We need a small tracked robot for our university club's demining contests: it drives ahead of the team by radio and finds buried metal. We'd build about five a year in the teaching workshop, with plain machines, and students will strip them every term, so ordinary hand tools please. Keep parts, material and outside work near 900 euros each. It has to go in our crate, so no more than 700 mm long, 280 mm wide and 400 mm high, and under 6 kg.

The field is level, raked soil with pebbles up to 15 mm, on dry days. It should find the contest's metal cubes down to 100 mm deep and show a find so that the crowd sees it. I want at least 0.35 m/s, turning on the spot, and an hour's run on the packs we already own: 11.1 V, 5.2 Ah, 135 x 42 x 28 mm. Charging is through our 5.5 x 2.5 mm barrel plugs, without opening the robot.

It also needs a powered jaw that carries a marker or sample we hand it, up to 0.5 kg and anything from 10 to 45 mm thick. Let it squeeze with at least 80 N and keep hold when the power goes; slow is fine. Last, it should throw a visible mark on the ground one to three metres behind it, for the people following with flags, and sweep that mark through at least 160 degrees. Somebody will always push down on the front edge of the body with a hand, so allow 100 N there without bending anything.

## Design

**Skid turns set the drive**

On level ground the hard case is turning on the spot. At the 6 kg limit the weight is 59 N. With 215 mm of belt on the ground and friction of 0.8, the turning resistance is 0.8 × 59 × 0.215 / 4 = 2.5 N m. Over belts 204 mm apart that is 12.4 N each. Soft soil adds about 4.4 N. A 37-tooth wheel of 10 mm pitch has a pitch radius of 58.9 mm, so each motor must give 16.8 × 0.0589 = 1.0 N m. I take a 12 V gearmotor rated at 1 N m, with 2.2 N m at its current limit. At 70 rpm the belt runs at 370 × 70 / 60 = 430 mm/s.

The two motors lie back to back, with 6.4 mm between their rear bearings. That makes the hull 152 mm wide and the robot 252 mm over the axle ends.

The simplest drive puts the wheel on the motor shaft. Allowing 100 N of belt pull, 33 mm beyond the gearbox boss, a 6 mm shaft would see about 155 MPa, reversing every turn. So a steel hub runs in two 6801 bearings in an aluminium housing, and the motor supplies only torque. The outer bearing then carries 100 × 17.5 / 5 = 350 N, against a static rating of about 1 kN.

The belts are bought T10, 80 teeth, slit to 34 mm, with a grooved rubber cover. The wheels are turned from nylon, the drive wheels 0.3 mm under nominal because nylon grows in damp air. The rear idlers run on 608 bearings on fixed axles. A draw screw pulls each axle aft, and the axle nut clamps metal to metal, so the tension doesn't rest on the plastic's friction.

**A hull from sheet**

I compare a welded aluminium frame with flat side plates screwed to cross members. The cost aim decides: 8 mm HDPE cuts quickly, needs no welding fixture and weighs about 0.2 kg a side. A milled HDPE shelf and front bar tie the sides together at mid height, and a folded 1.5 mm aluminium tray ties them at the floor.

The deck is one 0.8 mm stainless sheet, laser-cut and rolled, from the tail over the top to the nose. Its front half rises at 10 degrees, clear of the sides. Unsupported, 100 N at the brow acts about 135 mm ahead of the cable bay's rear edge, where 85 mm of sheet is left: 85 × 0.8² / 6 = 9 mm³. That is about 1500 MPa, and the sheet would fold. Two HDPE ribs therefore carry the ramp down to the front bar.

**Keeping metal away from the coil**

The detector is pulse induction: a fired coil, and a timed echo that metal draws out. Anything conductive near the coil answers too, so the boom is maple, steam-bent, 20 × 6 mm. A bend radius of 150 mm keeps the stretch of its outer face to 2 %; at 100 mm it would be 3 %. Aluminium tube would be stiffer but would sit inside the field. The stainless deck helps for the same reason, since its eddy currents die over ten times faster than in aluminium of the same thickness.

A straight boom at shelf height would hold the coil 89 mm above the ground. A 7 degree bend brings its middle down to 69 mm, so a cube at 100 mm is about 170 mm away from a 170 mm square coil. A 13 degree bend would bring it to 49 mm and make that cube's echo about 1.7 times as strong, but the front edge would strike pebbles whenever the robot nods. Foam pads cover the coil above and below; the lowest edge clears the ground by 46.5 mm. Two white LED lamps on the ramp show a find.

**A jaw that stays put**

A rack or a lever would be faster, but either can run back when the power goes. An M4 screw has a lead angle of 3.6 degrees, well below the friction angle of steel in bronze, 5.7 degrees at a friction of 0.1, so it holds by itself. The upper jaw plate is fixed and the lower one rises. The squeeze pulls the rod against a thrust bearing at its top, so the thin rod is in tension and can't buckle. Without friction, 0.12 N m would give 2π × 0.12 / 0.0007 = 1080 N. I count on 14 % of that after thread and guide friction, about 150 N at the current limit, and rate the jaw at 100 N.

The guide is a mast of 20 mm PVC pipe, which is cheap and round. If the lower plate catches under something fixed, 150 N acts 49.5 mm ahead of the mast's axis, and bare pipe would lean about 4 mm. A 16 × 1.5 aluminium tube inside makes it about ten times as stiff and cuts that to half a millimetre. The 7.4 N m gives about 45 MPa in the tube where it is slotted.

The two tees, one fixed and one sliding, resemble pipe fittings, but their bores differ, and a mould makes no sense for five a year. I have them printed in PA12 powder. Reed switches in the mast stop the motor 3 mm before each end. A pin in a slot ends the way down, and the tees meet at the top.

**The mark behind**

A standard servo pans a laser pointer dipped 6 degrees. From 214 mm up, the beam lands 214 / tan 6° = 2.0 m behind the pivot. The head's inertia is about 0.0006 kg m². Reaching 350 degrees/s in 0.1 s takes 0.04 N m, against 0.3 N m rated. Pointer and two-barrel sight have their own cells, so no wire crosses the turning joint.

**Wiring, building and service**

The battery is strapped to a hatch in the floor. The control board stands on the shelf, face down under the closed rear deck, and its leads plug in through the hatch opening. The same opening reaches the belt tensioners. The mast motor's two wires and the servo's lead enter by the deck's slot; the coil's lead runs back along the boom. The charging socket sits in the tray's front wall.

Drives are built onto the side plates first, then tray, shelf and bar join the sides. Wheels and belts follow, then the control board and the finished deck. The mast drops through the deck and is screwed from below. The boom slides in from the front and comes out the same way. The hatch with its battery closes the floor.

**Check against the brief**

- Crate: met. 622 mm long, 252 mm wide, about 350 mm high with the motor's wires.
- Under 6 kg: met by estimate. The design mass is 4 kg and the parts may add up to about 0.6 kg more.
- 0.35 m/s: met, 0.43 m/s free and about 0.40 m/s against the soil's drag. Turning on the spot: met at 4.6 kg, with 0.76 N m of the rated 1 N m; at 6 kg it takes the whole rating, before belt losses.
- Radio driving: to be tested; the controller's program is still to be written.
- One hour: to be tested. Both drives at 1 N m take roughly 3 A, and lamps and detector 0.8 A, so 5.2 Ah lasts about 1.4 h.
- Cubes at 100 mm, and lamps that a crowd sees in daylight: to be tested. The steel nose lies 51 mm behind the coil and adds a steady echo that the threshold must absorb.
- Pebbles of 15 mm: met on firm ground; on soft soil, to be tested. A pebble under the belts' rear end dips the pad's front edge, 308 mm ahead of the front axle, by 15 × 308 / 215 = 21.5 mm, so that edge needs 15 + 21.5 = 36.5 mm. A 13 degree bend would give it 19 mm; it has 46.5 mm. The 10 mm left are for sinking in, and a drive on the soil must show whether they are enough. It can't enter a slope steeper than 8 degrees.
- Jaw: lifting 0.5 kg is met, but the plates are 5 mm thick, so a load that hangs off-centre may tip: to be tested. The switches stop the opening at 9 and 48 mm, so 45 mm is met; at 10 mm only 1 mm is left before the switch, so a full squeeze there is to be tested. Holding without power is met. 80 N is to be tested against the 100 N rating. The full stroke takes 14 s.
- Mark: sweep met, 180 degrees; distance met on level ground, 2 m behind. A 15 mm pebble under the belts' rear end tilts the beam up by 4 degrees and throws the mark over 6 m back: missed there. A steeper dip alone can't keep nods both ways within one to three metres, so the head must also stand higher: 50 mm more and a 9.5 degree dip would put the mark 1.1 to 2.9 m behind the pivot, with the pointer's clearance to the mast still to be checked. Whether 1 mW shows in sunlight is to be tested. The lasers are switched by hand.
- Hand on the front edge: met on the brow over the ribs: with all of it on one rib, the front bar sees 100 × 51 × 85 / 136 / 286 = 11 MPa, and HDPE yields near 25 MPa; toward the corners, to be tested; on the lip below, the boom holds under a slow push, and the sheet's own bending is to be tested. At 4 kg, with the weight midway between the axles, 100 N on the brow just balances the robot about its front axle, so the tail may lift. On the lip, 92 mm ahead of that axle, it does lift, and the robot tips 9 degrees until the boom's front end lands. Hand and weight have then moved forward a little, and the boom takes (9.6 − 4.0) / 0.303 = 18.5 N. At its front screw hole 15.5 mm of width is left. A 4 mm boom would see 18.5 × 276 / 41 = 125 MPa there, which breaks maple; the 6 mm boom sees 18.5 × 276 / 93 = 55 MPa, about half of what maple bears. A sudden push, which drops the boom's end onto the ground, is to be tested.
- Charging closed: met by the 5.5 × 2.5 mm front socket, provided your packs have a protection board like the model's; that must be asked. Hand tools: met for drives, wheels, mast and boom, with circlip pliers among them; pressed bearings and glued joints stay together. Plain machines: not shown for the drive wheels, whose 37 tooth gaps need a dividing head and a form cutter; ask whether the workshop has them.
- 900 euros: not costed; parts, material and outside work must be priced before release. Sheet parts, stock pipe and printed fittings without moulds serve it.

Three weaknesses remain. The tracks run 34 mm outside the coil on each side, so search lanes must overlap, and the outer track still crosses unsearched soil unless the coil grows to 238 mm wide. The deck's slot is open to dust and rain and needs a cover. The belts need setting again as the nylon wheels take up moisture.

design.py (build123d, millimetres) builds the pieces and their assembly, and ends with product, the parts list, where each made piece names the folder of its shop programs. Its other words: bodies: what moves as one, the first standing still; joins: how the copies of a body hold; joints: a tree, each at 0 in the pose drawn; holds_by: the pair that keeps a setting, or hand, or load; stops: copies that meet at the end of a range; couples: gears, screws, belts and cables; rolls: how it runs on the floor; cables: drawn only; order: each copy with the way it comes from, and how far; show: about six seconds of the product at work; along: threaded on before the wire is fixed; yearly: how many are made in a year; spec: the ratings, loads, sizes and flows of such a product; drives: what moves each axis; tools: tool points with their payload. Part 1 of 4:

FILE: design.py
"""Tracked mine-detection robot: two belt tracks, a search coil on a boom, a screw-driven jaw on a pipe mast and a panning laser head."""
import math

from build123d import *


# ---------------------------------------------------------------- holes and edges
M2_FREE, M3_FREE, M4_FREE, M8_FREE = 2.4, 3.4, 4.5, 8.4
WOOD_D, WOOD_HEAD, WOOD_FREE, WOOD_PILOT = 3.5, 7, 3.7, 2.5
TAPPING_FREE, TAPPING_PILOT = 3.2, 2.2
M3_SINK, M4_SINK = 6.8, 9
CLINCH_HOLE = {3: 4.2, 4: 5.4}
LEAD_IN, EDGE = 0.5, 0.3

# ---------------------------------------------------------------- hull; the nose points to -y
HULL_W = 152
SIDE_T = 8
SIDE_OUT = HULL_W / 2
SIDE_IN = SIDE_OUT - SIDE_T
SIDE_MID = SIDE_OUT - SIDE_T / 2
SIDE_FRONT, SIDE_BOTTOM, SIDE_CORNER = -162, 38, 15
DECK_Z, DECK_T = 130, 0.8
SIDE_POCKET, SIDE_POCKET_AT, SIDE_POCKET_DEPTH, POCKET_R = (196, 32), (-54, 106), 5, 7  # in the inner face
SIDE_TOP = DECK_Z - DECK_T
TAIL_Y, TAIL_R, TAIL_WRAP = 97, 68, 110
TAIL_Z = DECK_Z - TAIL_R
RAMP_Y, RAMP_ANGLE, RAMP_R, RAMP_L = 5, 10, 100, 157
RAMP_TANGENT = RAMP_R * math.tan(math.radians(RAMP_ANGLE / 2))
BROW_R, BROW_ANGLE, BROW_FLAT = 12, 57, 5
NOSE_R, NOSE_ANGLE, NOSE_LIP = 170, 19, 12
NOSE_HOLE, NOSE_CORNER = 4, 2
DECK_SCREW_Y, TAIL_SCREW_ANGLE, DECK_PILOT_DEPTH = 57, 38, 14
DECK_SPARE_S = -39
SLOT_W, SLOT_REAR = 34, 55
BAY_RIGHT, BAY_REAR, BAY_FRONT, BAY_CORNER = 50, -14, -46, 4
RIB_X, RIB_S, RIB_BROW_R, RIB_NOSE_ANGLE = 17, -112, 10, 10  # the ribs that carry ramp and nose
RIB_SCREW_S, RIB_FOOT_Y, RIB_SCREW_POCKET = (-120, -144), -140, 7

TRAY_T, TRAY_BEND, TRAY_RELIEF = 1.5, 1.5, 2
TRAY_HALF = SIDE_IN - TRAY_BEND - TRAY_T - TRAY_RELIEF
TRAY_TABS, TRAY_REAR = [(-150, -130), (-73, 78), (141, 155)], 158
TRAY_TAB_H, TRAY_WALL_H, TRAY_WALL_HALF = 18, 30, 50
TRAY_FRONT = TRAY_TABS[0][0] - TRAY_RELIEF - TRAY_BEND - TRAY_T
TRAY_SCREW_Y, TRAY_SCREW_Z = (-140, -66, 70, 148), 48
DRIVER_HOLE = 9  # the ways to the ribs' and the boom's screws
BATTERY, BATTERY_Y, CUSHION_T = (42, 135, 28), 2, 2
BATTERY_PLUG = (10.2, 5.2, 20)  # a mated AMASS XT30 pair
CHARGE_X, CHARGE_UP, CHARGE_PLAY = 36, 16, 0.2  # the charging socket in the tray's front wall
CHARGE_NECK, CHARGE_FLATS, CHARGE_L, CHARGE_DEEP, CHARGE_TAG_PITCH = 12, 11, 14, 8, 4  # for a 5.5 x 2.5 barrel plug
WINDOW, WINDOW_R = [(52, -73, 77), (100, 66, 146)], 3  # width, front and rear: under the battery, and under the plugs and tensioners
HATCH, HATCH_R = [(76, -78, 77), (122, 60, 152)], 5
HATCH_SCREWS = [(side * x, y) for side in (-1, 1) for x, y in ((32, -50), (32, 54), (56, 134))]
STRAP_Y, STRAP_W, STRAP_T, STRAP_SLOT = (-35, 35), 12, 1.5, (3, 16)

SHELF_Z, SHELF_T = 75, 8
SHELF_TOP, SHELF_MID = SHELF_Z + SHELF_T, SHELF_Z + SHELF_T / 2
SHELF_FRONT, SHELF_REAR, SHELF_ARM_W, SHELF_ARM_END = -72, 58, 17, 135
SHELF_SCREW_Y, EDGE_PILOT_DEPTH = (-60, -30, 14, 50, 115), 14
SHELF_WINDOW, SHELF_WINDOW_AT = (30, 52), (35, -32)
BAR_Y, BAR_W, BAR_SCREW_PITCH = -145, 30, 14
BAR_SCREW_Y = (BAR_Y - BAR_SCREW_PITCH / 2, BAR_Y + BAR_SCREW_PITCH / 2)

# ---------------------------------------------------------------- tracks; along an axle, z counts from the side plate's outer face
PITCH, WHEEL_TEETH, BELT_TEETH, BELT_W = 10, 37, 80, 34
WHEELBASE = (BELT_TEETH - WHEEL_TEETH) * PITCH / 2
AXLE_Y, AXLE_Z = WHEELBASE / 2, 61.5
PITCH_R = WHEEL_TEETH * PITCH / (2 * math.pi)
WHEEL_D, TOOTH_ROOT, TOOTH_TIP, TOOTH_H = 115.8, 5.3, 3.5, 2.5  # ISO 17396 T10 pulley and belt
DRY_WHEEL_D = 115.5  # the drive wheel as turned; its nylon swells through the pulley's size in damp air
GAP_W, GAP_FLANK, GAP_ROOT_D = 6.6, 25, 4  # the T10 pulley's gap for more than 20 teeth; its floor is round
GAP_ROOT = DRY_WHEEL_D / 2 - (GAP_W - GAP_ROOT_D / math.cos(math.radians(GAP_FLANK))) / 2 / math.tan(math.radians(GAP_FLANK))
TREAD_GAP, TREAD_DEPTH = 2.6, 1.5
WHEEL_IN, WHEEL_OUT, WHEEL_WEB, DISH_FLOOR = 6, 46, 22, 27
BELT_MID = (WHEEL_IN + WHEEL_OUT) / 2
DISH_D, DISH_R, DISH_STEP_D, DISH_STEP, RIM_EDGE = 95, 3, 99, 3, 1
RECESS_D = 100
IDLER_D = WHEEL_D - 2 * TOOTH_H
IDLER_FLANGE_D, IDLER_FLANGE_T, IDLER_DISH_D, IDLER_LIP_D = 120, 2.5, 91, 16
IDLER_HUB_D, IDLER_HUB_Z = 44, 10
B608, B6801 = (8, 22, 7), (12, 21, 5)  # ISO 15 ball bearings
IDLER_SEAT_END = IDLER_HUB_Z + 2 * B608[2]
COVER_D, COVER_BORE, COVER_T, COVER_SCREW_R = 40, 17, 1, 14.5
AXLE_END, AXLE_CENTRE_HOLE = 50, 3
AXLE_TAIL, AXLE_THREAD_END, AXLE_FLANGE_D, AXLE_FLANGE_T, AXLE_SHOULDER_D = -33, -17, 24, 3, 12
TONGUE_D, TONGUE_FLATS, TONGUE_L = 18, 10, SIDE_T - 0.1  # it keys the axle in its slot, and takes the nut's pull off the plastic
TENSION_SLACK, TENSION_TIGHT, TENSION_SLOT_W, TENSION_SLOT_R = 8, 2, 10.2, 3.5
SLIDE_T, SLIDE_H, SLIDE_FRONT, SLIDE_REAR, DRAW_OFF, WASHER_T = 12, 20, 10, 16, 7.5, 1.6
ANCHOR_W, ANCHOR_H, ANCHOR_SCREWS, JAM_ROOM = 10, 24, [(0, -7), (0, 7)], 4
ANCHOR_Y = AXLE_Y + SLIDE_REAR + TENSION_TIGHT + JAM_ROOM + ANCHOR_W / 2
CLIP_8, CLIP_12 = (7.6, 0.9, 0.8), (11.5, 1.1, 1)  # DIN 471 groove diameter, groove width and ring thickness
SNAP_RING, SNAP_GROOVE_W = (21.8, 18.8, 1), 1.1  # outside, inside, thickness

GEARBOX_D, GEARBOX_L, MOTOR_CAN_D, MOTOR_CAN_L, MOTOR_OFF = 37, 26.5, 34.5, 30.8, 7
MOTOR_BOSS_D, MOTOR_BOSS_H, MOTOR_RING, MOTOR_THREAD, MOTOR_TAB = 12, 6, 31, 4, 11
MOTOR_TAB_H, MOTOR_TAB_FOLD = 2, 4  # the terminals are folded outward and sleeved, clear of the other motor's
MOTOR_SHAFT_D, MOTOR_SHAFT_L, MOTOR_FLAT, MOTOR_FLAT_L = 6, 21, 2.5, 12
MOTOR_SCREWS = [(MOTOR_OFF + MOTOR_RING / 2 * math.cos(math.radians(a)), MOTOR_RING / 2 * math.sin(math.radians(a))) for a in (0, 120, 240)]
MOTOR_PLATE, MOTOR_PLATE_X, MOTOR_PLATE_T, MOTOR_PLATE_BORE = (50, 42), 4, 5, 12.5
MOTOR_FACE = -SIDE_T - MOTOR_PLATE_T
HOUSING_SPIGOT_D, HOUSING_SPIGOT_L, HOUSING_FLANGE_D, HOUSING_FLANGE_T = 26, 7.5, 45, 5.5
HOUSING_D, HOUSING_END, HOUSING_BORE, HOUSING_PCD = 28, 18, 19.5, 36
HOUSING_SCREWS = [(HOUSING_PCD / 2 * math.cos(math.radians(a)), HOUSING_PCD / 2 * math.sin(math.radians(a))) for a in (45, 135, 225, 315)]
SEAT_START = 6
SEAT_END = SEAT_START + 2 * B6801[2]
HUB_START, HUB_BORE_END, HUB_SET_Z, HUB_SHOULDER_D, HUB_FLANGE_D, HUB_FLANGE_Z = -4, 11, 2.5, 14.5, 28, 18.5
HUB_SPIGOT_D, HUB_END, WHEEL_SCREW_R = 8, 28, 10
HUB_SET_ANGLES = (180, 90)  # one set screw on the motor shaft's flat, one square to it
SLIP, STEEL_PRESS = 0.04, 0.01
NYLON_PRESS = 0.2  # the idler's seat still grips its bearings once the nylon has taken up moisture

# ---------------------------------------------------------------- mast and jaw
MAST_Y, ROD_Y = 30, 3
ROD_OFF = MAST_Y - ROD_Y
PIPE_D, PIPE_WALL, PIPE_TOP = 20, 1.9, 269  # ISO 1452 PVC pipe, 20 x 1.5, at its thickest wall
LINER_D, LINER_WALL = 16, 1.5  # the aluminium tube that stiffens the pipe
KEY_D, KEY_L, KEY_UP, KEY_SLOT_W = 4, 8, 4, 4.1  # the pin in the foot that clocks pipe and liner
FOOT_D, FOOT_H, FOOT_FLOOR, FOOT_PCD, FOOT_PILOT_DEPTH = 30, 35, 15, 23, 12  # it passes the deck's slot
FOOT_SPIGOT_D, FOOT_SPIGOT_L, FOOT_BORE, CEMENT_GAP = 16, 3, 10, 0.1
FOOT_SCREWS = [(FOOT_PCD / 2 * math.cos(math.radians(a)), FOOT_PCD / 2 * math.sin(math.radians(a))) for a in (45, 135, 225, 315)]
PIPE_Z = SHELF_TOP + FOOT_FLOOR
TEE_D, TEE_BORE, TEE_SEAM = 25, 20.5, 0.6
BRANCH_D, BRANCH_L = 23, 34
SOCKET_D, UPPER_SOCKET, LOWER_SOCKET = 18.2, 22, 15
SHOULDER_BORE, SHOULDER_T = 13.2, 3  # the upper tee stands on the pipe's end
UPPER_Z, UPPER_DOWN, UPPER_UP, UPPER_PAD_W, UPPER_PAD_Z, LOCK_SCREW_DOWN, HUB_SCREW_Y = 250, 21, 30, 14, 12, 13, 12.5
LOWER_Z, LOWER_HALF, LOWER_BOSS_D, LOWER_BOSS_UP, LOWER_BOSS_DOWN = 176, 23, 13, 14, 13
DIMPLE_D, DIMPLE_DEPTH, DIMPLE_UP, DIMPLE_ANGLE = 3, 0.5, 18, 70
LIFT_RANGE = (-15, UPPER_Z - UPPER_DOWN - LOWER_Z - LOWER_HALF)  # up until the tees meet
ROD_D, ROD_PITCH, ROD_L, ROD_TOP, ROD_FREE = 4, 0.7, 200, 274, 5
ROD_GUIDE = 6  # the shelf guards the rod's free end
THRUST_D, THRUST_H, THRUST_WASHER_T = 9, 4, 1.2  # F4-9M thrust ball bearings, one for each way
THRUST_POCKET_D, THRUST_SEAT = 9.5, -2.5  # the lower one and its locknut lie inside the branch
NUT_D, NUT_T = 19, 3
NUT_BODY_D, NUT_BODY_L, NUT_THREAD_L, NUT_RELIEF_D, NUT_HOLE, NUT_CROSS_HOLE = 7.9, 29.5, 10, 4.3, 8.2, 8
PEG_D, PEG_H, PEG_OFF, PEG_HOLE, PEG_RIB_W = 2.8, 2.5, 6.5, 3.2, 5  # the tee's peg keeps the nut from turning
E_CLIP = (6, 12, 0.7, 0.8)  # DIN 6799 groove diameter, outside, thickness and groove width
CLIP_SEAT = LOWER_BOSS_UP + LOWER_BOSS_DOWN + 0.3
NUT_GROOVE = (-CLIP_SEAT - E_CLIP[3], -CLIP_SEAT)
MAGNET_D, MAGNET_H, MAGNET_UP, MAGNET_DEPTH = 6, 3, 4, 7.5
REED, REED_BEYOND = (3, 14, 3), 11  # upright, so that the magnet's pole meets one end and closes it 3 mm before the stop
REED_Z = [LOWER_Z + MAGNET_UP + end + math.copysign(REED_BEYOND, end) for end in LIFT_RANGE]
PIN_D, PIN_L, PIN_HEAD, PIN_DOWN = 4, 12, (6, 1), 5  # the pin that ends the jaw's way down
PIPE_SLOT_W, LINER_SLOT_W = 5, 4.5
CARRIER_W, CARRIER_T, CARRIER_L, CARRIER_HOLE = 12.5, 2, 130, 3
CAP_D, CAP_T, CAP_EDGE, CAP_PILOT_DEPTH = 36, 6, 1.5, 10.8
CAP_SPIGOT_D, CAP_SPIGOT_L, CAP_PLUG_D, CAP_PLUG_L, CAP_CENTRE_HOLE = 20.2, 7, 12.7, 49, 3
CAP_Z = UPPER_Z + UPPER_UP
PAD_D, PAD_T, PAD_Y = 25, 2, 24
COLLAR_Z = CAP_Z + CAP_T + PAD_T
COLLAR_FLANGE_D, COLLAR_FLANGE_T, COLLAR_D, COLLAR_H, COLLAR_SET_Z = 53, 4, 40, 21, 9
COLLAR_SCREWS, COLLAR_BORE = [(-5, 23), (5, 23)], 10.5
COLLAR_DOWELS, DOWEL_D, DOWEL_L, DOWEL_DEPTH = [(-5, 13.5), (5, 13.5)], 3, 8, 3
LIFT_MOTOR_D, LIFT_MOTOR_L, LIFT_REAR_D, LIFT_REAR_H, LIFT_TAB = 32, 49, 14, 4, (7, -8)
LIFT_BOSS_D, LIFT_BOSS_H, LIFT_SHAFT_L, LIFT_FLAT = 10, 2, 16, 1.5
LIFT_MOTOR_Z = COLLAR_Z + COLLAR_FLANGE_T
COUPLER_D, COUPLER_L, COUPLER_SET_Z = 9, 17, (4, 13.5)
COUPLER_Z = UPPER_Z + UPPER_PAD_Z + THRUST_H
MOTOR_TIE_Z, TIE_W, TIE_T, TIE_HEAD, TIE_BULGE, TIE_REACH = 328, 2.5, 1, (5, 3.6, 4.7), 3, 17
JAW_T, JAW_SCREW_R, JAW_DIMPLE = 5, 12, 2.5
JAW_FLANGE_D, JAW_FLANGE_T, JAW_NECK_D, JAW_NECK_L = 32, 5, 19, 8
JAW_SPIGOT_D = 18
JAW_Y = MAST_Y - BRANCH_L - JAW_NECK_L - JAW_FLANGE_T
JAW_SCREWS = [(JAW_SCREW_R, 0), (0, JAW_SCREW_R), (-JAW_SCREW_R, 0), (0, -JAW_SCREW_R)]
UPPER_JAW_L, UPPER_JAW_H, UPPER_BOSS = 162, 34, (7, 5)
LOBE_X, LOBE_Y, LOBE_R, VALLEY_Y, VALLEY_R, PEAK_Y, PEAK_SLOPE, PEAK_R, LOWER_BOSS = 43, -3, 13, 4.5, 10, 24.5, 42, 10, (10.5, 10)

# ---------------------------------------------------------------- laser head
HEAD_Y, HEAD_Z, HEAD_PAN, HEAD_DIP = 80, 214.5, -10, 6
SERVO_L, SERVO_W, SERVO_EARS, SERVO_EAR_T, SERVO_UP, SERVO_DOWN, SERVO_AXIS = 40.4, 20, 54.5, 2.5, 10, 26.7, 10.1
SERVO_MID, SERVO_HOLE_PITCH, SERVO_HOLE = SERVO_L / 2 - SERVO_AXIS, (49.5, 10), 4.4
SERVO_COLLAR_D, SERVO_COLLAR_H, SPLINE_D, SPLINE_H = 13, 1.6, 5.9, 3.8  # 25-tooth servo spline
SERVO_SCREWS = [(SERVO_MID + i * SERVO_HOLE_PITCH[0] / 2, j * SERVO_HOLE_PITCH[1] / 2) for i, j in ((1, 1), (-1, 1), (-1, -1))]
BASE_T, BASE_D, BASE_W, BASE_END, BASE_CORNER, BASE_X = 6, 35, 24, 41, 6, -5
BASE_POCKET, BASE_POCKET_DEPTH, BASE_POCKET_R = (SERVO_L + 0.4, SERVO_W + 0.4), 2, 1.6
SERVO_Z = DECK_Z + BASE_T - BASE_POCKET_DEPTH + SERVO_DOWN
HORN_D, HORN_T, HORN_SCREW_R = 20, 3, 7  # aluminium disc horn, four M3 on 14 mm
HORN_SCREWS = [(HORN_SCREW_R * math.cos(math.radians(a)), HORN_SCREW_R * math.sin(math.radians(a))) for a in (45, 135, 225, 315)]
HORN_TOP = SERVO_UP + SERVO_COLLAR_H + SPLINE_H + 1.2
TURRET_D, TURRET_SKIRT, TURRET_H = 31, 3, 7
TURRET_SPIGOT_D, TURRET_TOP, TURRET_BORE, ELBOW_SCREW_UP, ELBOW_SCREW_SEAT = 19.7, 17, 7, 12.5, 11.9
TURRET_Z = SERVO_Z + HORN_TOP
ELBOW_D, ELBOW_KNEE_D, ELBOW_ARM, ELBOW_BORE, ELBOW_SOCKET = 25, 25.6, 38, 20.3, 20
ELBOW_RIB_D, ELBOW_RIB_FROM, ELBOW_RIB_L, ELBOW_RIBS, ELBOW_RIB_SPREAD, ELBOW_SEAM_AT = 1.2, 11, 24, 5, 80, 8
ELBOW_LEG = HEAD_Z - TURRET_Z - TURRET_H
LASER_D, LASER_TAIL, LASER_MOUTH, LASER_TIE = 20, -32, 101, 55
DISC_D, DISC_T, DISC_AT, DISC_CENTRE, DISC_BORE = 68, 4, 64, (3, -19), 20.2
RING_D, RING_T = 25, 2
SIGHT_AT, SIGHT_PLATE, SIGHT_BLOCK, SIGHT_L, SIGHT_BARREL_D, SIGHT_BARREL_X = (6, -30), (35, 30, 2), (42, 16, 12), 32, 16, 13
SIGHT_SCREWS = [(SIGHT_AT[0] + x, SIGHT_AT[1] + y) for x in (-14, 14) for y in (-12, 12)]

# ---------------------------------------------------------------- on the ramp; s counts along it, from where it leaves the flat deck
PANEL_S, PANEL_W, PANEL_CORE_T, PANEL_FACE_T, PANEL_CORNER = -127.5, 55, 4, 1, 2
PANEL_SCREWS = [(-SIDE_MID, 0), (SIDE_MID, 0)]
PANEL_CORE_HOLE = 3
LAMP_X, LAMP_WINDOW = 48, 18
LAMP_SIZE, LAMP_POCKET, LAMP_POCKET_X, LAMP_WIRE_X = 20, (34, 21), 42, 30
GROMMET_HOLE, GROMMET_BORE, GROMMET_D, GROMMET_LIP = 4, 2.5, 6.5, 1.2
TOGGLE_HOLE, TOGGLE_FACE_HOLE, TOGGLE_NOTCH, TOGGLE_POCKET = 6.2, 7, (6.5, 4), 14
TOGGLE_BUSH, TOGGLE_CASE, TOGGLE_LEVER, TOGGLE_TILT, TOGGLE_PIVOT, TOGGLE_PITCH = 6.5, (7.9, 13.2, 9.7), 9, 12.5, 4.4, 4.7
DETECTOR, DETECTOR_AT, DETECTOR_HOLES, DETECTOR_HOLE = (110, 68), (10.5, -65), (96, 48), 2.2
BOARD_T, FRAME_T, FRAME_RIM = 1.6, 3, 4
DETECTOR_SCREWS = [(i * DETECTOR_HOLES[0] / 2, j * DETECTOR_HOLES[1] / 2) for i in (-1, 1) for j in (-1, 1)]
PLUG_X, PLUG_Y, PLUG_PITCH, SIGNAL_AT = -47, (-7, 12), 5.08, (25, 27)
POT_AT, POT_D, POT_DEPTH, POT_HEIGHT, POT_PITCH, POT_PINS = (50, -3), 16.5, 8.5, 12.5, 5, 4
CONTROL, CONTROL_Y, CONTROL_HOLES, CONTROL_HOLE, CONTROL_LIFT, STUD_L = (124, 64), 101, (114, 55), 3.2, 20, 6  # under the closed rear deck, its plugs toward the hatch
CONTROL_SCREWS = [(i * CONTROL_HOLES[0] / 2, j * CONTROL_HOLES[1] / 2) for i in (-1, 1) for j in (-1, 1)]
CONTROL_Z = SHELF_TOP + CONTROL_LIFT
XH, VH, XT30, XT30_HOLE, SOCKET_ROW = 2.5, 3.96, 5, 1.8, 26  # pin pitches of the keyed JST and AMASS plugs
SOCKETS = {  # first pin and pitch
    "limits": (-43, SOCKET_ROW, XH), "servo": (-28, SOCKET_ROW, XH), "detector": (-15.5, SOCKET_ROW, XH), "lift": (-4, SOCKET_ROW, VH), "signal": (14, SOCKET_ROW, XH), "battery": (34, SOCKET_ROW, XT30),
    "right motor": (-32, -SOCKET_ROW, VH), "right lamp": (-16, -SOCKET_ROW, XH), "toggle": (-XH / 2, -SOCKET_ROW, XH), "left lamp": (13.5, -SOCKET_ROW, XH), "left motor": (28, -SOCKET_ROW, VH), "charge": (39, -SOCKET_ROW, XH),
}

# ---------------------------------------------------------------- boom and search coil
BOOM_W, BOOM_T, BOOM_REAR, BOOM_LEVEL, BOOM_R, BOOM_DIP, BOOM_SLOPE = 20, 6, -15, 145, 150, 7, 250
BOOM_SCREW_Y, INSERT_HOLE, INSERT_L, INSERT_HEAD = (-42, -62, RIB_FOOT_Y), 4.5, 3.5, (7, 0.6)  # screwed from below, so that it draws out forward
COIL_ALONG, COIL_SIZE, COIL_CORNER, COIL_END_X = 158, 170, 25, -14
COIL_WIRE, COIL_PITCH, COIL_TURNS, COIL_ROWS, COIL_LAYERS = 0.6, 0.95, 25, 5, 6
COIL_W, COIL_H = (COIL_WIRE + (n - 1) * COIL_PITCH for n in (COIL_LAYERS, COIL_ROWS))
FOAM, FOAM_T, FOAM_CORNER, TAPE_W, TAPE_T = (165, 210), 6, 4, 16, 0.3
TAPE_ANGLES = (0, 180, 90, 270)  # a binding on each side of the coil; the last two bed it on the boom


# ================================================================ frames and sketch helpers
UP, DOWN = (Align.CENTER, Align.CENTER, Align.MIN), (Align.CENTER, Align.CENTER, Align.MAX)


def axle(side, y, z=0, turn=0):
    """On the axle at y: local z points outward from the side plate's outer face, local x aft."""
    return Plane((side * SIDE_OUT, y, AXLE_Z), (0, 1, 0), (side, 0, 0)).location * Location((0, 0, z), (0, 0, turn))


def facing(at, way):
    return Plane(at, z_dir=way).location


def tail(x, angle):
    """On the tail's outside, so many degrees aft of its top."""
    return Location((x, TAIL_Y, TAIL_Z), (-angle, 0, 0)) * Pos(0, 0, TAIL_R)


def ramp(x=0, s=0, up=0):
    return Location((0, RAMP_Y, DECK_Z), (-RAMP_ANGLE, 0, 0)) * Pos(x, s, up)


def detector(x=0, y=0, up=0):
    """From the middle of the detector board's top face."""
    return ramp(DETECTOR_AT[0] + x, DETECTOR_AT[1] + y, FRAME_T + BOARD_T + up)


def jaw(z, x=0, y=0, out=0):
    """From the middle of a jaw plate's back face, local z forward."""
    return Location((0, JAW_Y, z), (90, 0, 0)) * Pos(x, y, out)


def turret(x=0, y=0, up=0):
    return Location((0, HEAD_Y, TURRET_Z), (0, 0, HEAD_PAN)) * Pos(x, y, up)


def beam(x=0, y=0, along=0):
    """On the laser's axis, from the elbow's knee: local y is up, local z points to the laser's tail."""
    return Location((0, HEAD_Y, HEAD_Z), (0, 0, HEAD_PAN)) * Rot(90 - HEAD_DIP, 0, 0) * Pos(x, y, -along)


def coil(x=0, y=0, up=0):
    """From the coil's middle, on the boom's top face."""
    bend = Location((0, BOOM_REAR - BOOM_LEVEL, SHELF_TOP + BOOM_T / 2 - BOOM_R), (BOOM_DIP, 0, 0))
    return bend * Pos(x, y - COIL_ALONG, BOOM_R + BOOM_T / 2 + up)


def steps(*rows, mode=Mode.ADD):
    """Adds to a half section the steps (diameter, from, to) of a round piece."""
    for d, start, end in rows:
        with Locations((0, start)):
            Rectangle(d / 2, end - start, align=(Align.MIN, Align.MIN), mode=mode)


def centre_hole(d, end, inward):
    """Takes the 60 degree hole for the lathe's centre out of a half section."""
    Polygon((0, end), (0, end + inward * d / 2 / math.tan(math.radians(30))), (d / 2, end), align=None, mode=Mode.SUBTRACT)


def corners(section, *places):
    """The corners of a half section at (diameter, height)."""
    return [section.vertices().sort_by_distance((d / 2, z, 0))[0] for d, z in places]


def strip(start, heading, runs, t):
    """The edge view of a strip t thick: runs are (length,) or (radius, angle) of the side that begins at start; the other side lies to its left."""
    with BuildSketch(mode=Mode.PRIVATE) as edge_view:
        with BuildLine():
            ends = []
            for shift in (0, t):
                way = Vector(1, 0).rotate(Axis.Z, heading)
                at = first = Vector(start) + way.rotate(Axis.Z, 90) * shift
                for run in runs:
                    part = Line(at, at + way * run[0]) if len(run) == 1 else JernArc(at, way, run[0] - math.copysign(shift, run[1]), run[1])
                    at, way = part @ 1, part % 1
                ends.append((first, at))
            for a, b in zip(*ends):
                Line(a, b)
        make_face()
    return edge_view.sketch


def pilot(d, depth):
    """The room of a blind hole under the origin, with the drill's point."""
    with BuildPart(mode=Mode.PRIVATE) as drill:
        with BuildSketch(Plane.XZ):
            Polygon((0, 1), (0, -depth - 0.3 * d), (d / 2, -depth), (d / 2, 1), align=None)
        revolve(axis=Axis.Z)
    return drill.part


# ================================================================ hull
RIB_SCREWS, RIB_FEET = [(x, s) for x in (RIB_X, -RIB_X) for s in RIB_SCREW_S], [(x, RIB_FOOT_Y) for x in (RIB_X, -RIB_X)]
DECK_START = tail(0, TAIL_WRAP).position
DECK_RUNS = [(TAIL_R, TAIL_WRAP), (TAIL_Y - RAMP_Y - RAMP_TANGENT,), (RAMP_R, -RAMP_ANGLE), (RAMP_L - RAMP_TANGENT,), (BROW_R, BROW_ANGLE), (BROW_FLAT,), (NOSE_R, NOSE_ANGLE), (NOSE_LIP,)]
DECK_FLAT_HOLES = [(x, DECK_SCREW_Y, TAPPING_FREE) for x in (-SIDE_MID, SIDE_MID)] + [(x, HEAD_Y + y, M4_FREE) for x, y in SERVO_SCREWS]
DECK_RAMP_HOLES = (
    [(x, DECK_SPARE_S, M3_FREE) for x in (-SIDE_MID, SIDE_MID)]
    + [(x, s, TAPPING_FREE) for x, s in RIB_SCREWS]
    + [(x, PANEL_S, GROMMET_HOLE) for x in (-LAMP_WIRE_X, LAMP_WIRE_X)]
    + [(DETECTOR_AT[0] + x, DETECTOR_AT[1] + y, M2_FREE) for x, y in DETECTOR_SCREWS]
    + [(x, PANEL_S + y, M2_FREE) for x, y in PANEL_SCREWS]
    + [(0, PANEL_S, TOGGLE_HOLE)]
)


def deck_opening(front=BAY_FRONT, rear=BAY_REAR):
    """The mast's slot and the cable bay, seen from above."""
    with BuildSketch(mode=Mode.PRIVATE) as opening:
        with BuildLine():
            half = SLOT_W / 2
            FilletPolyline((-half, SLOT_REAR - half), (-half, front), (BAY_RIGHT, front), (BAY_RIGHT, rear), (half, rear), (half, SLOT_REAR - half), radius=BAY_CORNER)
            ThreePointArc((half, SLOT_REAR - half), (0, SLOT_REAR), (-half, SLOT_REAR - half))
        make_face()
    return opening.sketch


def make_deck():
    """Tail, deck, ramp and nose in one sheet; its origin lies on the flat top."""
    down = Pos(0, 0, -DECK_Z)
    edge_view = strip((DECK_START.Y, DECK_START.Z - DECK_Z), 180 - TAIL_WRAP, DECK_RUNS, DECK_T)
    opening = deck_opening()
    with BuildPart() as deck:
        with BuildSketch(Plane.YZ):
            add(edge_view)
        extrude(amount=SIDE_OUT, both=True)
        lip = min(deck.faces().filter_by(GeomType.PLANE), key=lambda f: abs(f.area - HULL_W * NOSE_LIP))
        with Locations(*[Plane(lip.center() + Vector(x, 0, 0), z_dir=lip.normal_at()) for x in (-SIDE_MID, SIDE_MID)]):
            Cylinder(NOSE_HOLE / 2, 4, mode=Mode.SUBTRACT)
        fillet(deck.edges().filter_by(lambda e: abs(e.length - DECK_T) < 0.01 and abs(e.center().X) > SIDE_OUT - 0.01).sort_by(Axis.Y)[:2], NOSE_CORNER)
        with Locations(*[down * tail(x, TAIL_SCREW_ANGLE) for x in (-SIDE_MID, SIDE_MID)]):
            Cylinder(TAPPING_FREE / 2, 4, mode=Mode.SUBTRACT)
        for x, y, d in DECK_FLAT_HOLES:
            with Locations((x, y)):
                Cylinder(d / 2, 4, mode=Mode.SUBTRACT)
        for x, s, d in DECK_RAMP_HOLES:
            with Locations(down * ramp(x, s)):
                Cylinder(d / 2, 4, mode=Mode.SUBTRACT)
        extrude(opening, amount=15, both=True, mode=Mode.SUBTRACT)
    return deck.part


SIDE_PILOTS = [((DECK_SCREW_Y, SIDE_TOP), 0), (tuple((tail(0, TAIL_SCREW_ANGLE) * Pos(0, 0, -DECK_T)).position)[1:], TAIL_SCREW_ANGLE)]
SIDE_WOOD_HOLES = [(y, SHELF_MID) for y in SHELF_SCREW_Y + BAR_SCREW_Y]
SIDE_TRAY_HOLES = [(y, TRAY_SCREW_Z) for y in TRAY_SCREW_Y]
SIDE_ANCHOR_HOLES = [(ANCHOR_Y + x, AXLE_Z + y) for x, y in ANCHOR_SCREWS]
SIDE_HOUSING_HOLES = [(x - AXLE_Y, y + AXLE_Z) for x, y in HOUSING_SCREWS]


def leaning(at, angle):
    """A place in the edge of a side plate or rib, its z leaning aft from upright."""
    return Plane((*at, SIDE_T / 2), z_dir=(math.sin(math.radians(angle)), math.cos(math.radians(angle)), 0))


def make_left_side():
    """x runs aft, y up from the ground, z outward."""
    deck_pilot = pilot(TAPPING_PILOT, DECK_PILOT_DEPTH)
    with BuildPart() as side:
        with BuildSketch() as outline:
            with Locations((TAIL_Y, TAIL_Z)):
                Circle(TAIL_R - DECK_T)
            with Locations((SIDE_FRONT, SIDE_BOTTOM)):
                Rectangle(TAIL_Y - SIDE_FRONT, SIDE_TOP - SIDE_BOTTOM, align=(Align.MIN, Align.MIN))
                Rectangle(-3 * SIDE_FRONT, TAIL_R, align=(Align.MIN, Align.MAX), mode=Mode.SUBTRACT)
            fillet(outline.vertices().group_by(Axis.X)[0], SIDE_CORNER)
            with Locations((AXLE_Y + (TENSION_TIGHT - TENSION_SLACK) / 2, AXLE_Z)):
                RectangleRounded(TONGUE_D + TENSION_SLACK + TENSION_TIGHT + 2, TENSION_SLOT_W, TENSION_SLOT_R, mode=Mode.SUBTRACT)
            with Locations(*SIDE_HOUSING_HOLES):
                Circle(M3_FREE / 2, mode=Mode.SUBTRACT)
        extrude(amount=SIDE_T)
        with BuildSketch():
            with Locations(SIDE_POCKET_AT):
                RectangleRounded(*SIDE_POCKET, POCKET_R)
        extrude(amount=SIDE_POCKET_DEPTH, mode=Mode.SUBTRACT)
        with Locations(*[(x, y, SIDE_T) for x, y in SIDE_WOOD_HOLES]):
            CounterSinkHole(WOOD_FREE / 2, WOOD_HEAD / 2, counter_sink_angle=90)
        with Locations(*[(x, y, SIDE_T) for x, y in SIDE_TRAY_HOLES + SIDE_ANCHOR_HOLES]):
            CounterSinkHole(M4_FREE / 2, M4_SINK / 2, counter_sink_angle=90)
        with Locations((-AXLE_Y, AXLE_Z, SIDE_T)):
            CounterSinkHole(HOUSING_SPIGOT_D / 2, HOUSING_SPIGOT_D / 2 + LEAD_IN, counter_sink_angle=90)
        with Locations(*[leaning(at, angle) for at, angle in SIDE_PILOTS]):
            add(deck_pilot, mode=Mode.SUBTRACT)
    return side.part


def make_right_side():
    left = make_left_side()
    with BuildPart() as side:
        mirror(left, about=Plane.XY)
    return side.part


def under_ramp(s):
    return tuple(ramp(0, s, -DECK_T).position)[1:]


RIB_PILOTS = [*[(under_ramp(s), RAMP_ANGLE) for s in RIB_SCREW_S], ((RIB_FOOT_Y, SHELF_TOP), 180)]


def make_nose_rib():
    """Hangs from the ramp and stands on the front bar; it backs the nose with half a millimetre to spare. x runs aft, y up from the ground."""
    screw_pilot = pilot(TAPPING_PILOT, DECK_PILOT_DEPTH)
    with BuildPart() as rib:
        with BuildSketch():
            with BuildLine():
                top = Line(under_ramp(RIB_S), under_ramp(-RAMP_L))
                brow = JernArc(top @ 1, top % 1, RIB_BROW_R, BROW_ANGLE)
                flat = Line(brow @ 1, brow @ 1 + (brow % 1) * BROW_FLAT)
                nose = JernArc(flat @ 1, flat % 1, NOSE_R - DECK_T, RIB_NOSE_ANGLE)
                Polyline(nose @ 1, (BAR_Y - BAR_W / 2, SHELF_TOP), (BAR_Y + BAR_W / 2, SHELF_TOP), top @ 0)
            make_face()
        extrude(amount=SIDE_T, dir=(0, 0, 1))
        with Locations(*[leaning(at, angle) for at, angle in RIB_PILOTS]):
            add(screw_pilot, mode=Mode.SUBTRACT)
    return rib.part


def fields(rows, r):
    """Rounded rectangles (width, front, rear) on the centre line, as one face."""
    with BuildSketch(mode=Mode.PRIVATE) as joined:
        for width, front, rear in rows:
            with Locations((0, (front + rear) / 2)):
                RectangleRounded(width, rear - front, r)
    return joined.sketch


def tray_openings():
    """The hatch's window and nuts, and the ways for a driver."""
    window = fields(WINDOW, WINDOW_R)
    with BuildSketch(mode=Mode.PRIVATE) as openings:
        add(window)
        with Locations(*HATCH_SCREWS):
            Circle(CLINCH_HOLE[3] / 2)
        with Locations(*RIB_FEET, (0, BOOM_SCREW_Y[-1])):
            Circle(DRIVER_HOLE / 2)
    return openings.sketch


def charge_hole():
    with BuildSketch(mode=Mode.PRIVATE) as hole:
        Circle((CHARGE_NECK + CHARGE_PLAY) / 2)
        Rectangle(2 * CHARGE_NECK, CHARGE_FLATS + CHARGE_PLAY, mode=Mode.INTERSECT)
    return hole.sketch


def make_floor_tray():
    front, outer = TRAY_TABS[0][0], TRAY_BEND + TRAY_T
    tab = strip((TRAY_HALF, 0), 0, [(TRAY_RELIEF,), (outer, 90), (TRAY_TAB_H - outer,)], TRAY_T)
    wall = strip((TRAY_FRONT, TRAY_WALL_H), -90, [(TRAY_WALL_H - outer,), (outer, 90), (TRAY_RELIEF,)], TRAY_T)
    openings, socket_hole = tray_openings(), charge_hole()
    with BuildPart() as tray:
        with BuildSketch():
            with Locations((0, (front + TRAY_REAR) / 2)):
                Rectangle(2 * TRAY_HALF, TRAY_REAR - front)
            add(openings, mode=Mode.SUBTRACT)
        extrude(amount=TRAY_T)
        for start, end in TRAY_TABS:
            with BuildSketch(Plane.XZ.offset(-end)):
                add(tab)
                mirror(about=Plane.YZ)
            extrude(amount=end - start, dir=(0, -1, 0))
        with BuildSketch(Plane.YZ):
            add(wall)
        extrude(amount=TRAY_WALL_HALF, both=True)
        with BuildSketch(Plane.XZ.offset(-TRAY_FRONT)):
            with Locations((CHARGE_X, CHARGE_UP)):
                add(socket_hole)
        extrude(amount=-TRAY_T, mode=Mode.SUBTRACT)
        with Locations(*[facing((0, y, TRAY_SCREW_Z - SIDE_BOTTOM), (1, 0, 0)) for y in TRAY_SCREW_Y]):
            Cylinder(CLINCH_HOLE[4] / 2, HULL_W, mode=Mode.SUBTRACT)
    return tray.part


def make_battery_hatch():
    outline = fields(HATCH, HATCH_R)
    with BuildPart() as hatch:
        with BuildSketch():
            add(outline)
            with Locations(*HATCH_SCREWS):
                Circle(M3_FREE / 2, mode=Mode.SUBTRACT)
            with Locations(*[(side * (BATTERY[0] + STRAP_SLOT[0]) / 2, BATTERY_Y + y) for side in (-1, 1) for y in STRAP_Y]):
                SlotOverall(STRAP_SLOT[1], STRAP_SLOT[0], rotation=90, mode=Mode.SUBTRACT)
        extrude(amount=TRAY_T)
    return hatch.part


def make_battery_cushion():
    with BuildPart() as cushion:
        with BuildSketch():
            RectangleRounded(*BATTERY[:2], 2)
        extrude(amount=CUSHION_T)
    return cushion.part


SHELF_FOOT_HOLES = [(x, MAST_Y + y) for x, y in FOOT_SCREWS]
SHELF_BOARD_HOLES = [(x, CONTROL_Y + y) for x, y in CONTROL_SCREWS]
SHELF_BOOM_HOLES = [(0, y) for y in BOOM_SCREW_Y[:2]]


def make_shelf():
    """Carries the mast, the boom's rear end and, on its two arms, the control board."""
    edge_pilot = pilot(WOOD_PILOT, EDGE_PILOT_DEPTH)
    with BuildPart() as shelf:
        with BuildSketch():
            with Locations((0, SHELF_FRONT)):
                Rectangle(2 * SIDE_IN, SHELF_ARM_END - SHELF_FRONT, align=(Align.CENTER, Align.MIN))
            with Locations((0, SHELF_REAR)):
                RectangleRounded(2 * (SIDE_IN - SHELF_ARM_W), SHELF_ARM_END, POCKET_R, align=(Align.CENTER, Align.MIN), mode=Mode.SUBTRACT)
            with Locations(*[(side * SHELF_WINDOW_AT[0], SHELF_WINDOW_AT[1]) for side in (-1, 1)]):
                RectangleRounded(*SHELF_WINDOW, POCKET_R, mode=Mode.SUBTRACT)  # cable ways
            for d, places in ((TAPPING_FREE, SHELF_FOOT_HOLES), (3, SHELF_BOARD_HOLES), (M3_FREE, SHELF_BOOM_HOLES)):
                with Locations(*places):
                    Circle(d / 2, mode=Mode.SUBTRACT)
        extrude(amount=SHELF_T)
        for d, y in ((FOOT_SPIGOT_D, MAST_Y), (ROD_GUIDE, ROD_Y)):
            with Locations((0, y, SHELF_T)):
                CounterSinkHole(d / 2, d / 2 + LEAD_IN, counter_sink_angle=90)
        with Locations(*[facing((side * SIDE_IN, y, SHELF_T / 2), (side, 0, 0)) for side in (-1, 1) for y in SHELF_SCREW_Y]):
            add(edge_pilot, mode=Mode.SUBTRACT)
    return shelf.part


BAR_RIB_HOLES, BAR_BOOM_HOLE = [(x, y - BAR_Y) for x, y in RIB_FEET], (0, BOOM_SCREW_Y[-1] - BAR_Y)


def make_front_bar():
    edge_pilot = pilot(WOOD_PILOT, EDGE_PILOT_DEPTH)
    with BuildPart() as bar:
        with BuildSketch():
            Rectangle(2 * SIDE_IN, BAR_W)
            with Locations(BAR_BOOM_HOLE):
                Circle(M3_FREE / 2, mode=Mode.SUBTRACT)
            with Locations(*BAR_RIB_HOLES):
                Circle(TAPPING_FREE / 2, mode=Mode.SUBTRACT)
        extrude(amount=SHELF_T)
        with Locations(*[facing((side * SIDE_IN, y - BAR_Y, SHELF_T / 2), (side, 0, 0)) for side in (-1, 1) for y in BAR_SCREW_Y]):
            add(edge_pilot, mode=Mode.SUBTRACT)
    return bar.part


# ================================================================ tracks
def make_motor_plate():
    with BuildPart() as plate:
        with BuildSketch():
            with Locations((MOTOR_PLATE_X, 0)):
                RectangleRounded(*MOTOR_PLATE, 5)
            Circle(MOTOR_PLATE_BORE / 2, mode=Mode.SUBTRACT)
            with Locations(*HOUSING_SCREWS):
                Circle(3 / 2, mode=Mode.SUBTRACT)  # M3
        extrude(amount=MOTOR_PLATE_T)
        with Locations(*[(x, y, MOTOR_PLATE_T) for x, y in MOTOR_SCREWS]):
            CounterSinkHole(M3_FREE / 2, M3_SINK / 2, counter_sink_angle=90)
    return plate.part


def set_screw_place(angle, r):
    """On the line of one of a drive hub's set screws, its z pointing away from the axle."""
    outward = Vector(1, 0).rotate(Axis.Z, angle)
    return facing(outward * r + Vector(0, 0, HUB_SET_Z), outward)


def make_bearing_housing():
    spigot = HOUSING_SPIGOT_D - SLIP
    with BuildPart() as housing:
        with BuildSketch(Plane.XZ) as half:
            steps((spigot, -HOUSING_SPIGOT_L, 0), (HOUSING_FLANGE_D, 0, HOUSING_FLANGE_T), (HOUSING_D, HOUSING_FLANGE_T, HOUSING_END))
            steps((HOUSING_BORE, -HOUSING_SPIGOT_L, SEAT_START), (B6801[1], SEAT_START, HOUSING_END), (SNAP_RING[0], SEAT_END, SEAT_END + SNAP_GROOVE_W), mode=Mode.SUBTRACT)
            chamfer(corners(half, (spigot, -HOUSING_SPIGOT_L), (HOUSING_D, HOUSING_END), (HOUSING_FLANGE_D, HOUSING_FLANGE_T)), LEAD_IN)
            chamfer(corners(half, (B6801[1], HOUSING_END)), EDGE)
        revolve(axis=Axis.Z)
        with Locations(*HOUSING_SCREWS):
            Hole(M3_FREE / 2)
        with Locations(*[set_screw_place(angle, HOUSING_FLANGE_D / 2) for angle in HUB_SET_ANGLES]):
            Hole(M3_FREE / 2, HOUSING_FLANGE_D / 2)  # the key's ways to the hub's set screws
    return housing.part


def make_drive_hub():
    spigot, bore = HUB_SPIGOT_D - SLIP, pilot(MOTOR_SHAFT_D, HUB_BORE_END - HUB_START)
    with BuildPart() as hub:
        with BuildSketch(Plane.XZ) as half:
            steps((CLIP_12[0], HUB_START, SEAT_START), (B6801[0] - SLIP, HUB_START, SEAT_START - CLIP_12[1]), (B6801[0] + STEEL_PRESS, SEAT_START, SEAT_END))
            steps((HUB_SHOULDER_D, SEAT_END, HUB_FLANGE_Z), (HUB_FLANGE_D, HUB_FLANGE_Z, WHEEL_WEB), (spigot, WHEEL_WEB, HUB_END))
            chamfer(corners(half, (B6801[0], HUB_START), (spigot, HUB_END), (HUB_FLANGE_D, WHEEL_WEB)), LEAD_IN)
        revolve(axis=Axis.Z)
        with Locations(facing((0, 0, HUB_START), (0, 0, -1))):
            add(bore, mode=Mode.SUBTRACT)
            CounterSinkHole(1, MOTOR_SHAFT_D / 2 + LEAD_IN, MOTOR_SHAFT_D, 90)
        with Locations((-WHEEL_SCREW_R, 0), (WHEEL_SCREW_R, 0)):
            Hole(3 / 2, 2 * HUB_END)  # M3
        with Locations(*[set_screw_place(angle, B6801[0] / 2) for angle in HUB_SET_ANGLES]):
            Hole(3 / 2, B6801[0] / 2 - 1)  # M3
    return hub.part


def tooth_gap():
    """From the middle of its round floor; x points outward."""
    r, flank = GAP_ROOT_D / 2, Vector(1, 0).rotate(Axis.Z, GAP_FLANK)
    foot = flank.rotate(Axis.Z, 90) * r
    top = foot + flank * GAP_ROOT_D
    with BuildSketch(mode=Mode.PRIVATE) as gap:
        with BuildLine():
            Polyline((foot.X, -foot.Y), (top.X, -top.Y), top, foot)
            ThreePointArc(foot, (-r, 0), (foot.X, -foot.Y))
        make_face()
    return gap.sketch


def make_drive_wheel():
    gap = tooth_gap()
    with BuildPart() as wheel:
        with BuildSketch(Plane.XZ) as half:
            steps((DRY_WHEEL_D, WHEEL_IN, WHEEL_OUT))
            steps((DISH_STEP_D, WHEEL_OUT - DISH_STEP, WHEEL_OUT), (DISH_D, DISH_FLOOR, WHEEL_OUT), (RECESS_D, WHEEL_IN, WHEEL_WEB), (HUB_SPIGOT_D, WHEEL_WEB, DISH_FLOOR), mode=Mode.SUBTRACT)
            fillet(corners(half, (DISH_D, DISH_FLOOR), (RECESS_D, WHEEL_WEB)), DISH_R)
            chamfer(corners(half, (DISH_STEP_D, WHEEL_OUT), (RECESS_D, WHEEL_IN), (DRY_WHEEL_D, WHEEL_IN), (DRY_WHEEL_D, WHEEL_OUT)), RIM_EDGE)
            chamfer(corners(half, (HUB_SPIGOT_D, WHEEL_WEB)), LEAD_IN)
        revolve(axis=Axis.Z)
        with BuildSketch():
            with PolarLocations(GAP_ROOT, WHEEL_TEETH, 180):
                add(gap)
            with Locations((-WHEEL_SCREW_R, 0), (WHEEL_SCREW_R, 0)):
                Circle(M3_FREE / 2)
        extrude(amount=WHEEL_OUT, mode=Mode.SUBTRACT)
    return wheel.part

def make_idler_wheel():
    with BuildPart() as wheel:
        with BuildSketch(Plane.XZ) as half:
            steps((IDLER_D, WHEEL_IN, WHEEL_OUT), (IDLER_FLANGE_D, WHEEL_IN, WHEEL_IN + IDLER_FLANGE_T), (IDLER_FLANGE_D, WHEEL_OUT - IDLER_FLANGE_T, WHEEL_OUT))
            steps((IDLER_DISH_D, DISH_FLOOR, WHEEL_OUT), (RECESS_D, WHEEL_IN, WHEEL_WEB), mode=Mode.SUBTRACT)
            steps((IDLER_HUB_D, IDLER_HUB_Z, WHEEL_WEB))
            steps((B608[1] - NYLON_PRESS, IDLER_HUB_Z, IDLER_SEAT_END), (IDLER_LIP_D, IDLER_SEAT_END, DISH_FLOOR), mode=Mode.SUBTRACT)
            fillet(corners(half, (IDLER_DISH_D, DISH_FLOOR)), DISH_R)
            fillet(corners(half, (IDLER_FLANGE_D, WHEEL_IN), (IDLER_FLANGE_D, WHEEL_OUT), (IDLER_DISH_D, WHEEL_OUT)), 2 * RIM_EDGE)
            chamfer(corners(half, (B608[1], IDLER_HUB_Z)), LEAD_IN)
        revolve(axis=Axis.Z)
        with Locations((0, -COVER_SCREW_R), (0, COVER_SCREW_R)):
            Hole(M3_FREE / 2, WHEEL_OUT)
    return wheel.part


def make_idler_axle():
    with BuildPart() as stub:
        with BuildSketch(Plane.XZ) as half:
            steps((B608[0], AXLE_TAIL, IDLER_SEAT_END), (CLIP_8[0], IDLER_SEAT_END, AXLE_END), (B608[0], IDLER_SEAT_END + CLIP_8[1], AXLE_END))
            steps((TONGUE_D, -TONGUE_L, 0), (AXLE_FLANGE_D, 0, AXLE_FLANGE_T), (AXLE_SHOULDER_D, AXLE_FLANGE_T, IDLER_HUB_Z))
            chamfer(corners(half, (B608[0], AXLE_END), (AXLE_FLANGE_D, AXLE_FLANGE_T), (TONGUE_D, -TONGUE_L)), LEAD_IN)
            chamfer(corners(half, (B608[0], AXLE_TAIL)), 2 * LEAD_IN)
            centre_hole(AXLE_CENTRE_HOLE, AXLE_END, -1)
        revolve(axis=Axis.Z)
        with GridLocations(0, TONGUE_FLATS + TONGUE_D, 1, 2):  # the tongue's flats
            Box(TONGUE_D, TONGUE_D, TONGUE_L, align=DOWN, mode=Mode.SUBTRACT)
    return stub.part


def make_tension_slide():
    """Sits on the axle's stud inside the hull; the draw screw pulls it aft. The side plate lies on z = 0."""
    with BuildPart() as slide:
        with BuildSketch():
            with Locations((-SLIDE_FRONT, 0)):
                Rectangle(SLIDE_FRONT + SLIDE_REAR, SLIDE_H, align=(Align.MIN, Align.CENTER))
            Circle(M8_FREE / 2, mode=Mode.SUBTRACT)
        extrude(amount=-SLIDE_T)
        with Locations(facing((SLIDE_REAR, 0, -DRAW_OFF), (1, 0, 0))):
            Hole(4 / 2, SLIDE_REAR)  # M4
    return slide.part


def make_tension_anchor():
    """The draw screw's head bears on it. The side plate lies on z = 0."""
    with BuildPart() as anchor:
        with BuildSketch():
            Rectangle(ANCHOR_W, ANCHOR_H)
            with Locations(*ANCHOR_SCREWS):
                Circle(4 / 2, mode=Mode.SUBTRACT)  # M4
        extrude(amount=-SLIDE_T)
        with Locations(facing((0, 0, -DRAW_OFF), (1, 0, 0))):
            Hole(M4_FREE / 2)
    return anchor.part


def make_bearing_cover():
    with BuildPart() as cover:
        with BuildSketch():
            Circle(COVER_D / 2)
            Circle(COVER_BORE / 2, mode=Mode.SUBTRACT)
            with Locations((0, -COVER_SCREW_R), (0, COVER_SCREW_R)):
                Circle(M3_FREE / 2, mode=Mode.SUBTRACT)
        extrude(amount=COVER_T)
    return cover.part


def belt_places(r):
    """One place a tooth, at radius r round the wheels, from the belt's foremost point; local x points outward."""
    places, quarter = [], WHEEL_TEETH * PITCH / 4
    for k in range(-BELT_TEETH // 2, BELT_TEETH // 2):
        run = min(max(abs(k) * PITCH - quarter, 0), WHEELBASE)
        turn = math.degrees((abs(k) * PITCH - run) / PITCH_R)
        places.append(Location((run - AXLE_Y, 0), 180 - math.copysign(turn, k)) * Pos(r, 0))
    return places


def make_belt():
    """A T10 belt; the tread is a rubber cover on its back, grooved across."""
    with BuildPart() as belt:
        with BuildSketch(mode=Mode.PRIVATE) as inside:
            SlotCenterToCenter(WHEELBASE, WHEEL_D)
            with Locations(*belt_places(WHEEL_D / 2)):
                Polygon((0, TOOTH_ROOT / 2), (-TOOTH_H, TOOTH_TIP / 2), (-TOOTH_H, -TOOTH_TIP / 2), (0, -TOOTH_ROOT / 2), align=None, mode=Mode.SUBTRACT)
        with BuildSketch():
            SlotCenterToCenter(WHEELBASE, 2 * AXLE_Z)
            add(inside.sketch, mode=Mode.SUBTRACT)
            with Locations(*belt_places(AXLE_Z)):
                Rectangle(2 * TREAD_DEPTH, TREAD_GAP, mode=Mode.SUBTRACT)
        extrude(amount=BELT_W / 2, both=True)
    return belt.part


# ================================================================ mast and jaw
def make_mast_foot():
    """Screwed from under the shelf, so that the whole mast lifts out through the deck."""
    spigot, socket_d, screw_pilot = FOOT_SPIGOT_D - CEMENT_GAP, PIPE_D + 2 * CEMENT_GAP, pilot(TAPPING_PILOT, FOOT_PILOT_DEPTH)
    with BuildPart() as foot:
        with BuildSketch(Plane.XZ) as half:
            steps((spigot, -FOOT_SPIGOT_L, 0), (FOOT_D, 0, FOOT_H))
            steps((FOOT_BORE, -FOOT_SPIGOT_L, FOOT_FLOOR), (socket_d, FOOT_FLOOR, FOOT_H), mode=Mode.SUBTRACT)
            chamfer(corners(half, (spigot, -FOOT_SPIGOT_L), (FOOT_D, FOOT_H), (socket_d, FOOT_H)), LEAD_IN)
        revolve(axis=Axis.Z)
        with Locations(*[facing((x, y, 0), (0, 0, -1)) for x, y in FOOT_SCREWS]):
            add(screw_pilot, mode=Mode.SUBTRACT)
        with Locations(facing((0, -FOOT_D / 2, FOOT_FLOOR + KEY_UP), (0, -1, 0))):
            Hole(KEY_SLOT_W / 2, KEY_L)
    return foot.part


PIN_SLOT_START, PIN_SLOT_L = LOWER_Z + LIFT_RANGE[0] - PIN_DOWN - PIN_D / 2 - PIPE_Z, LIFT_RANGE[1] - LIFT_RANGE[0] + PIN_D + 0.5


def mast_slots(width):
    """The stop pin's slot, under the sliding tee, and the notch for the foot's key."""
    with BuildSketch(Plane.XZ, mode=Mode.PRIVATE) as slots:
        with Locations((0, PIN_SLOT_START + PIN_SLOT_L / 2)):
            SlotOverall(PIN_SLOT_L, width, rotation=90)
        SlotCenterToCenter(2 * KEY_UP + 1, KEY_SLOT_W, rotation=90)
    return slots.sketch


def mast_tube(d, wall, slot_w):
    slots = mast_slots(slot_w)
    with BuildPart() as tube:
        with BuildSketch():
            Circle(d / 2)
            Circle(d / 2 - wall, mode=Mode.SUBTRACT)
        extrude(amount=PIPE_TOP - PIPE_Z)
        with Locations(facing((0, 0, UPPER_Z - LOCK_SCREW_DOWN - PIPE_Z), (0, 1, 0))):
            Hole(TAPPING_FREE / 2)
        extrude(slots, amount=d, dir=(0, -1, 0), mode=Mode.SUBTRACT)
    return tube.part


def make_mast_pipe():
    return mast_tube(PIPE_D, PIPE_WALL, PIPE_SLOT_W)


def make_mast_liner():
    return mast_tube(LINER_D, LINER_WALL, LINER_SLOT_W)


def make_switch_carrier():
    """Holds the two reed switches inside the liner."""
    with BuildPart() as carrier:
        with BuildSketch():
            RectangleRounded(CARRIER_W, CARRIER_L, 1, align=(Align.CENTER, Align.MIN))
            with Locations((CARRIER_W / 4, CARRIER_L - 2 * CARRIER_HOLE)):
                Circle(CARRIER_HOLE / 2, mode=Mode.SUBTRACT)  # to draw it out by
        extrude(amount=CARRIER_T)
    return carrier.part


def tee_blank(down, up):
    """Run and branch in the pattern of a 20 mm pipe tee; printed, as its bores differ from a stock fitting's."""
    with BuildPart(mode=Mode.PRIVATE) as tee:
        with BuildSketch(Plane.XY.offset(-down)):
            Circle(TEE_D / 2)
        extrude(amount=down + up)
        with BuildSketch(Plane.XZ):
            Circle(BRANCH_D / 2)
        extrude(amount=BRANCH_L)
    return tee.part


def tee_bores(down, up, socket_depth):
    """The pipe's bore and the branch's socket, with their lead-ins."""
    with BuildPart(mode=Mode.PRIVATE) as bores:
        with BuildSketch(Plane.XZ):
            r = TEE_BORE / 2
            Polygon((0, -down - 1), (r + LEAD_IN + 1, -down - 1), (r, LEAD_IN - down), (r, up - LEAD_IN), (r + LEAD_IN + 1, up + 1), (0, up + 1), align=None)
        revolve(axis=Axis.Z)
        with BuildSketch():
            r, floor = SOCKET_D / 2, socket_depth - BRANCH_L
            Polygon((0, -BRANCH_L - 1), (r + EDGE + 1, -BRANCH_L - 1), (r, EDGE - BRANCH_L), (r, floor), (0, floor), align=None)
        revolve(axis=Axis.Y)
    return bores.part


def make_upper_tee():
    blank, bores = tee_blank(UPPER_DOWN, UPPER_UP), tee_bores(UPPER_DOWN, UPPER_UP, UPPER_SOCKET)
    with BuildPart() as tee:
        add(blank)
        with BuildSketch():  # seat of the upper thrust bearing
            RectangleRounded(UPPER_PAD_W, BRANCH_L - EDGE, 2, align=(Align.CENTER, Align.MAX))
        extrude(amount=UPPER_PAD_Z)
        add(bores, mode=Mode.SUBTRACT)
        with BuildSketch(Plane.XY.offset(PIPE_TOP - UPPER_Z)):  # shoulder
            Circle(TEE_BORE / 2)
            Circle(SHOULDER_BORE / 2, mode=Mode.SUBTRACT)
        extrude(amount=SHOULDER_T)
        with Locations((0, -ROD_OFF)):
            Hole(ROD_FREE / 2)
            Cylinder(THRUST_POCKET_D / 2, BRANCH_D, align=DOWN, mode=Mode.SUBTRACT)
        with Locations((0, HUB_SCREW_Y - MAST_Y, UPPER_PAD_Z)):
            CounterSinkHole(WOOD_FREE / 2, WOOD_HEAD / 2, UPPER_PAD_Z, 90)
        with Locations(facing((0, 0, -LOCK_SCREW_DOWN), (0, 1, 0))):
            Cylinder(TAPPING_FREE / 2, TEE_D + 1, mode=Mode.SUBTRACT)
    return tee.part
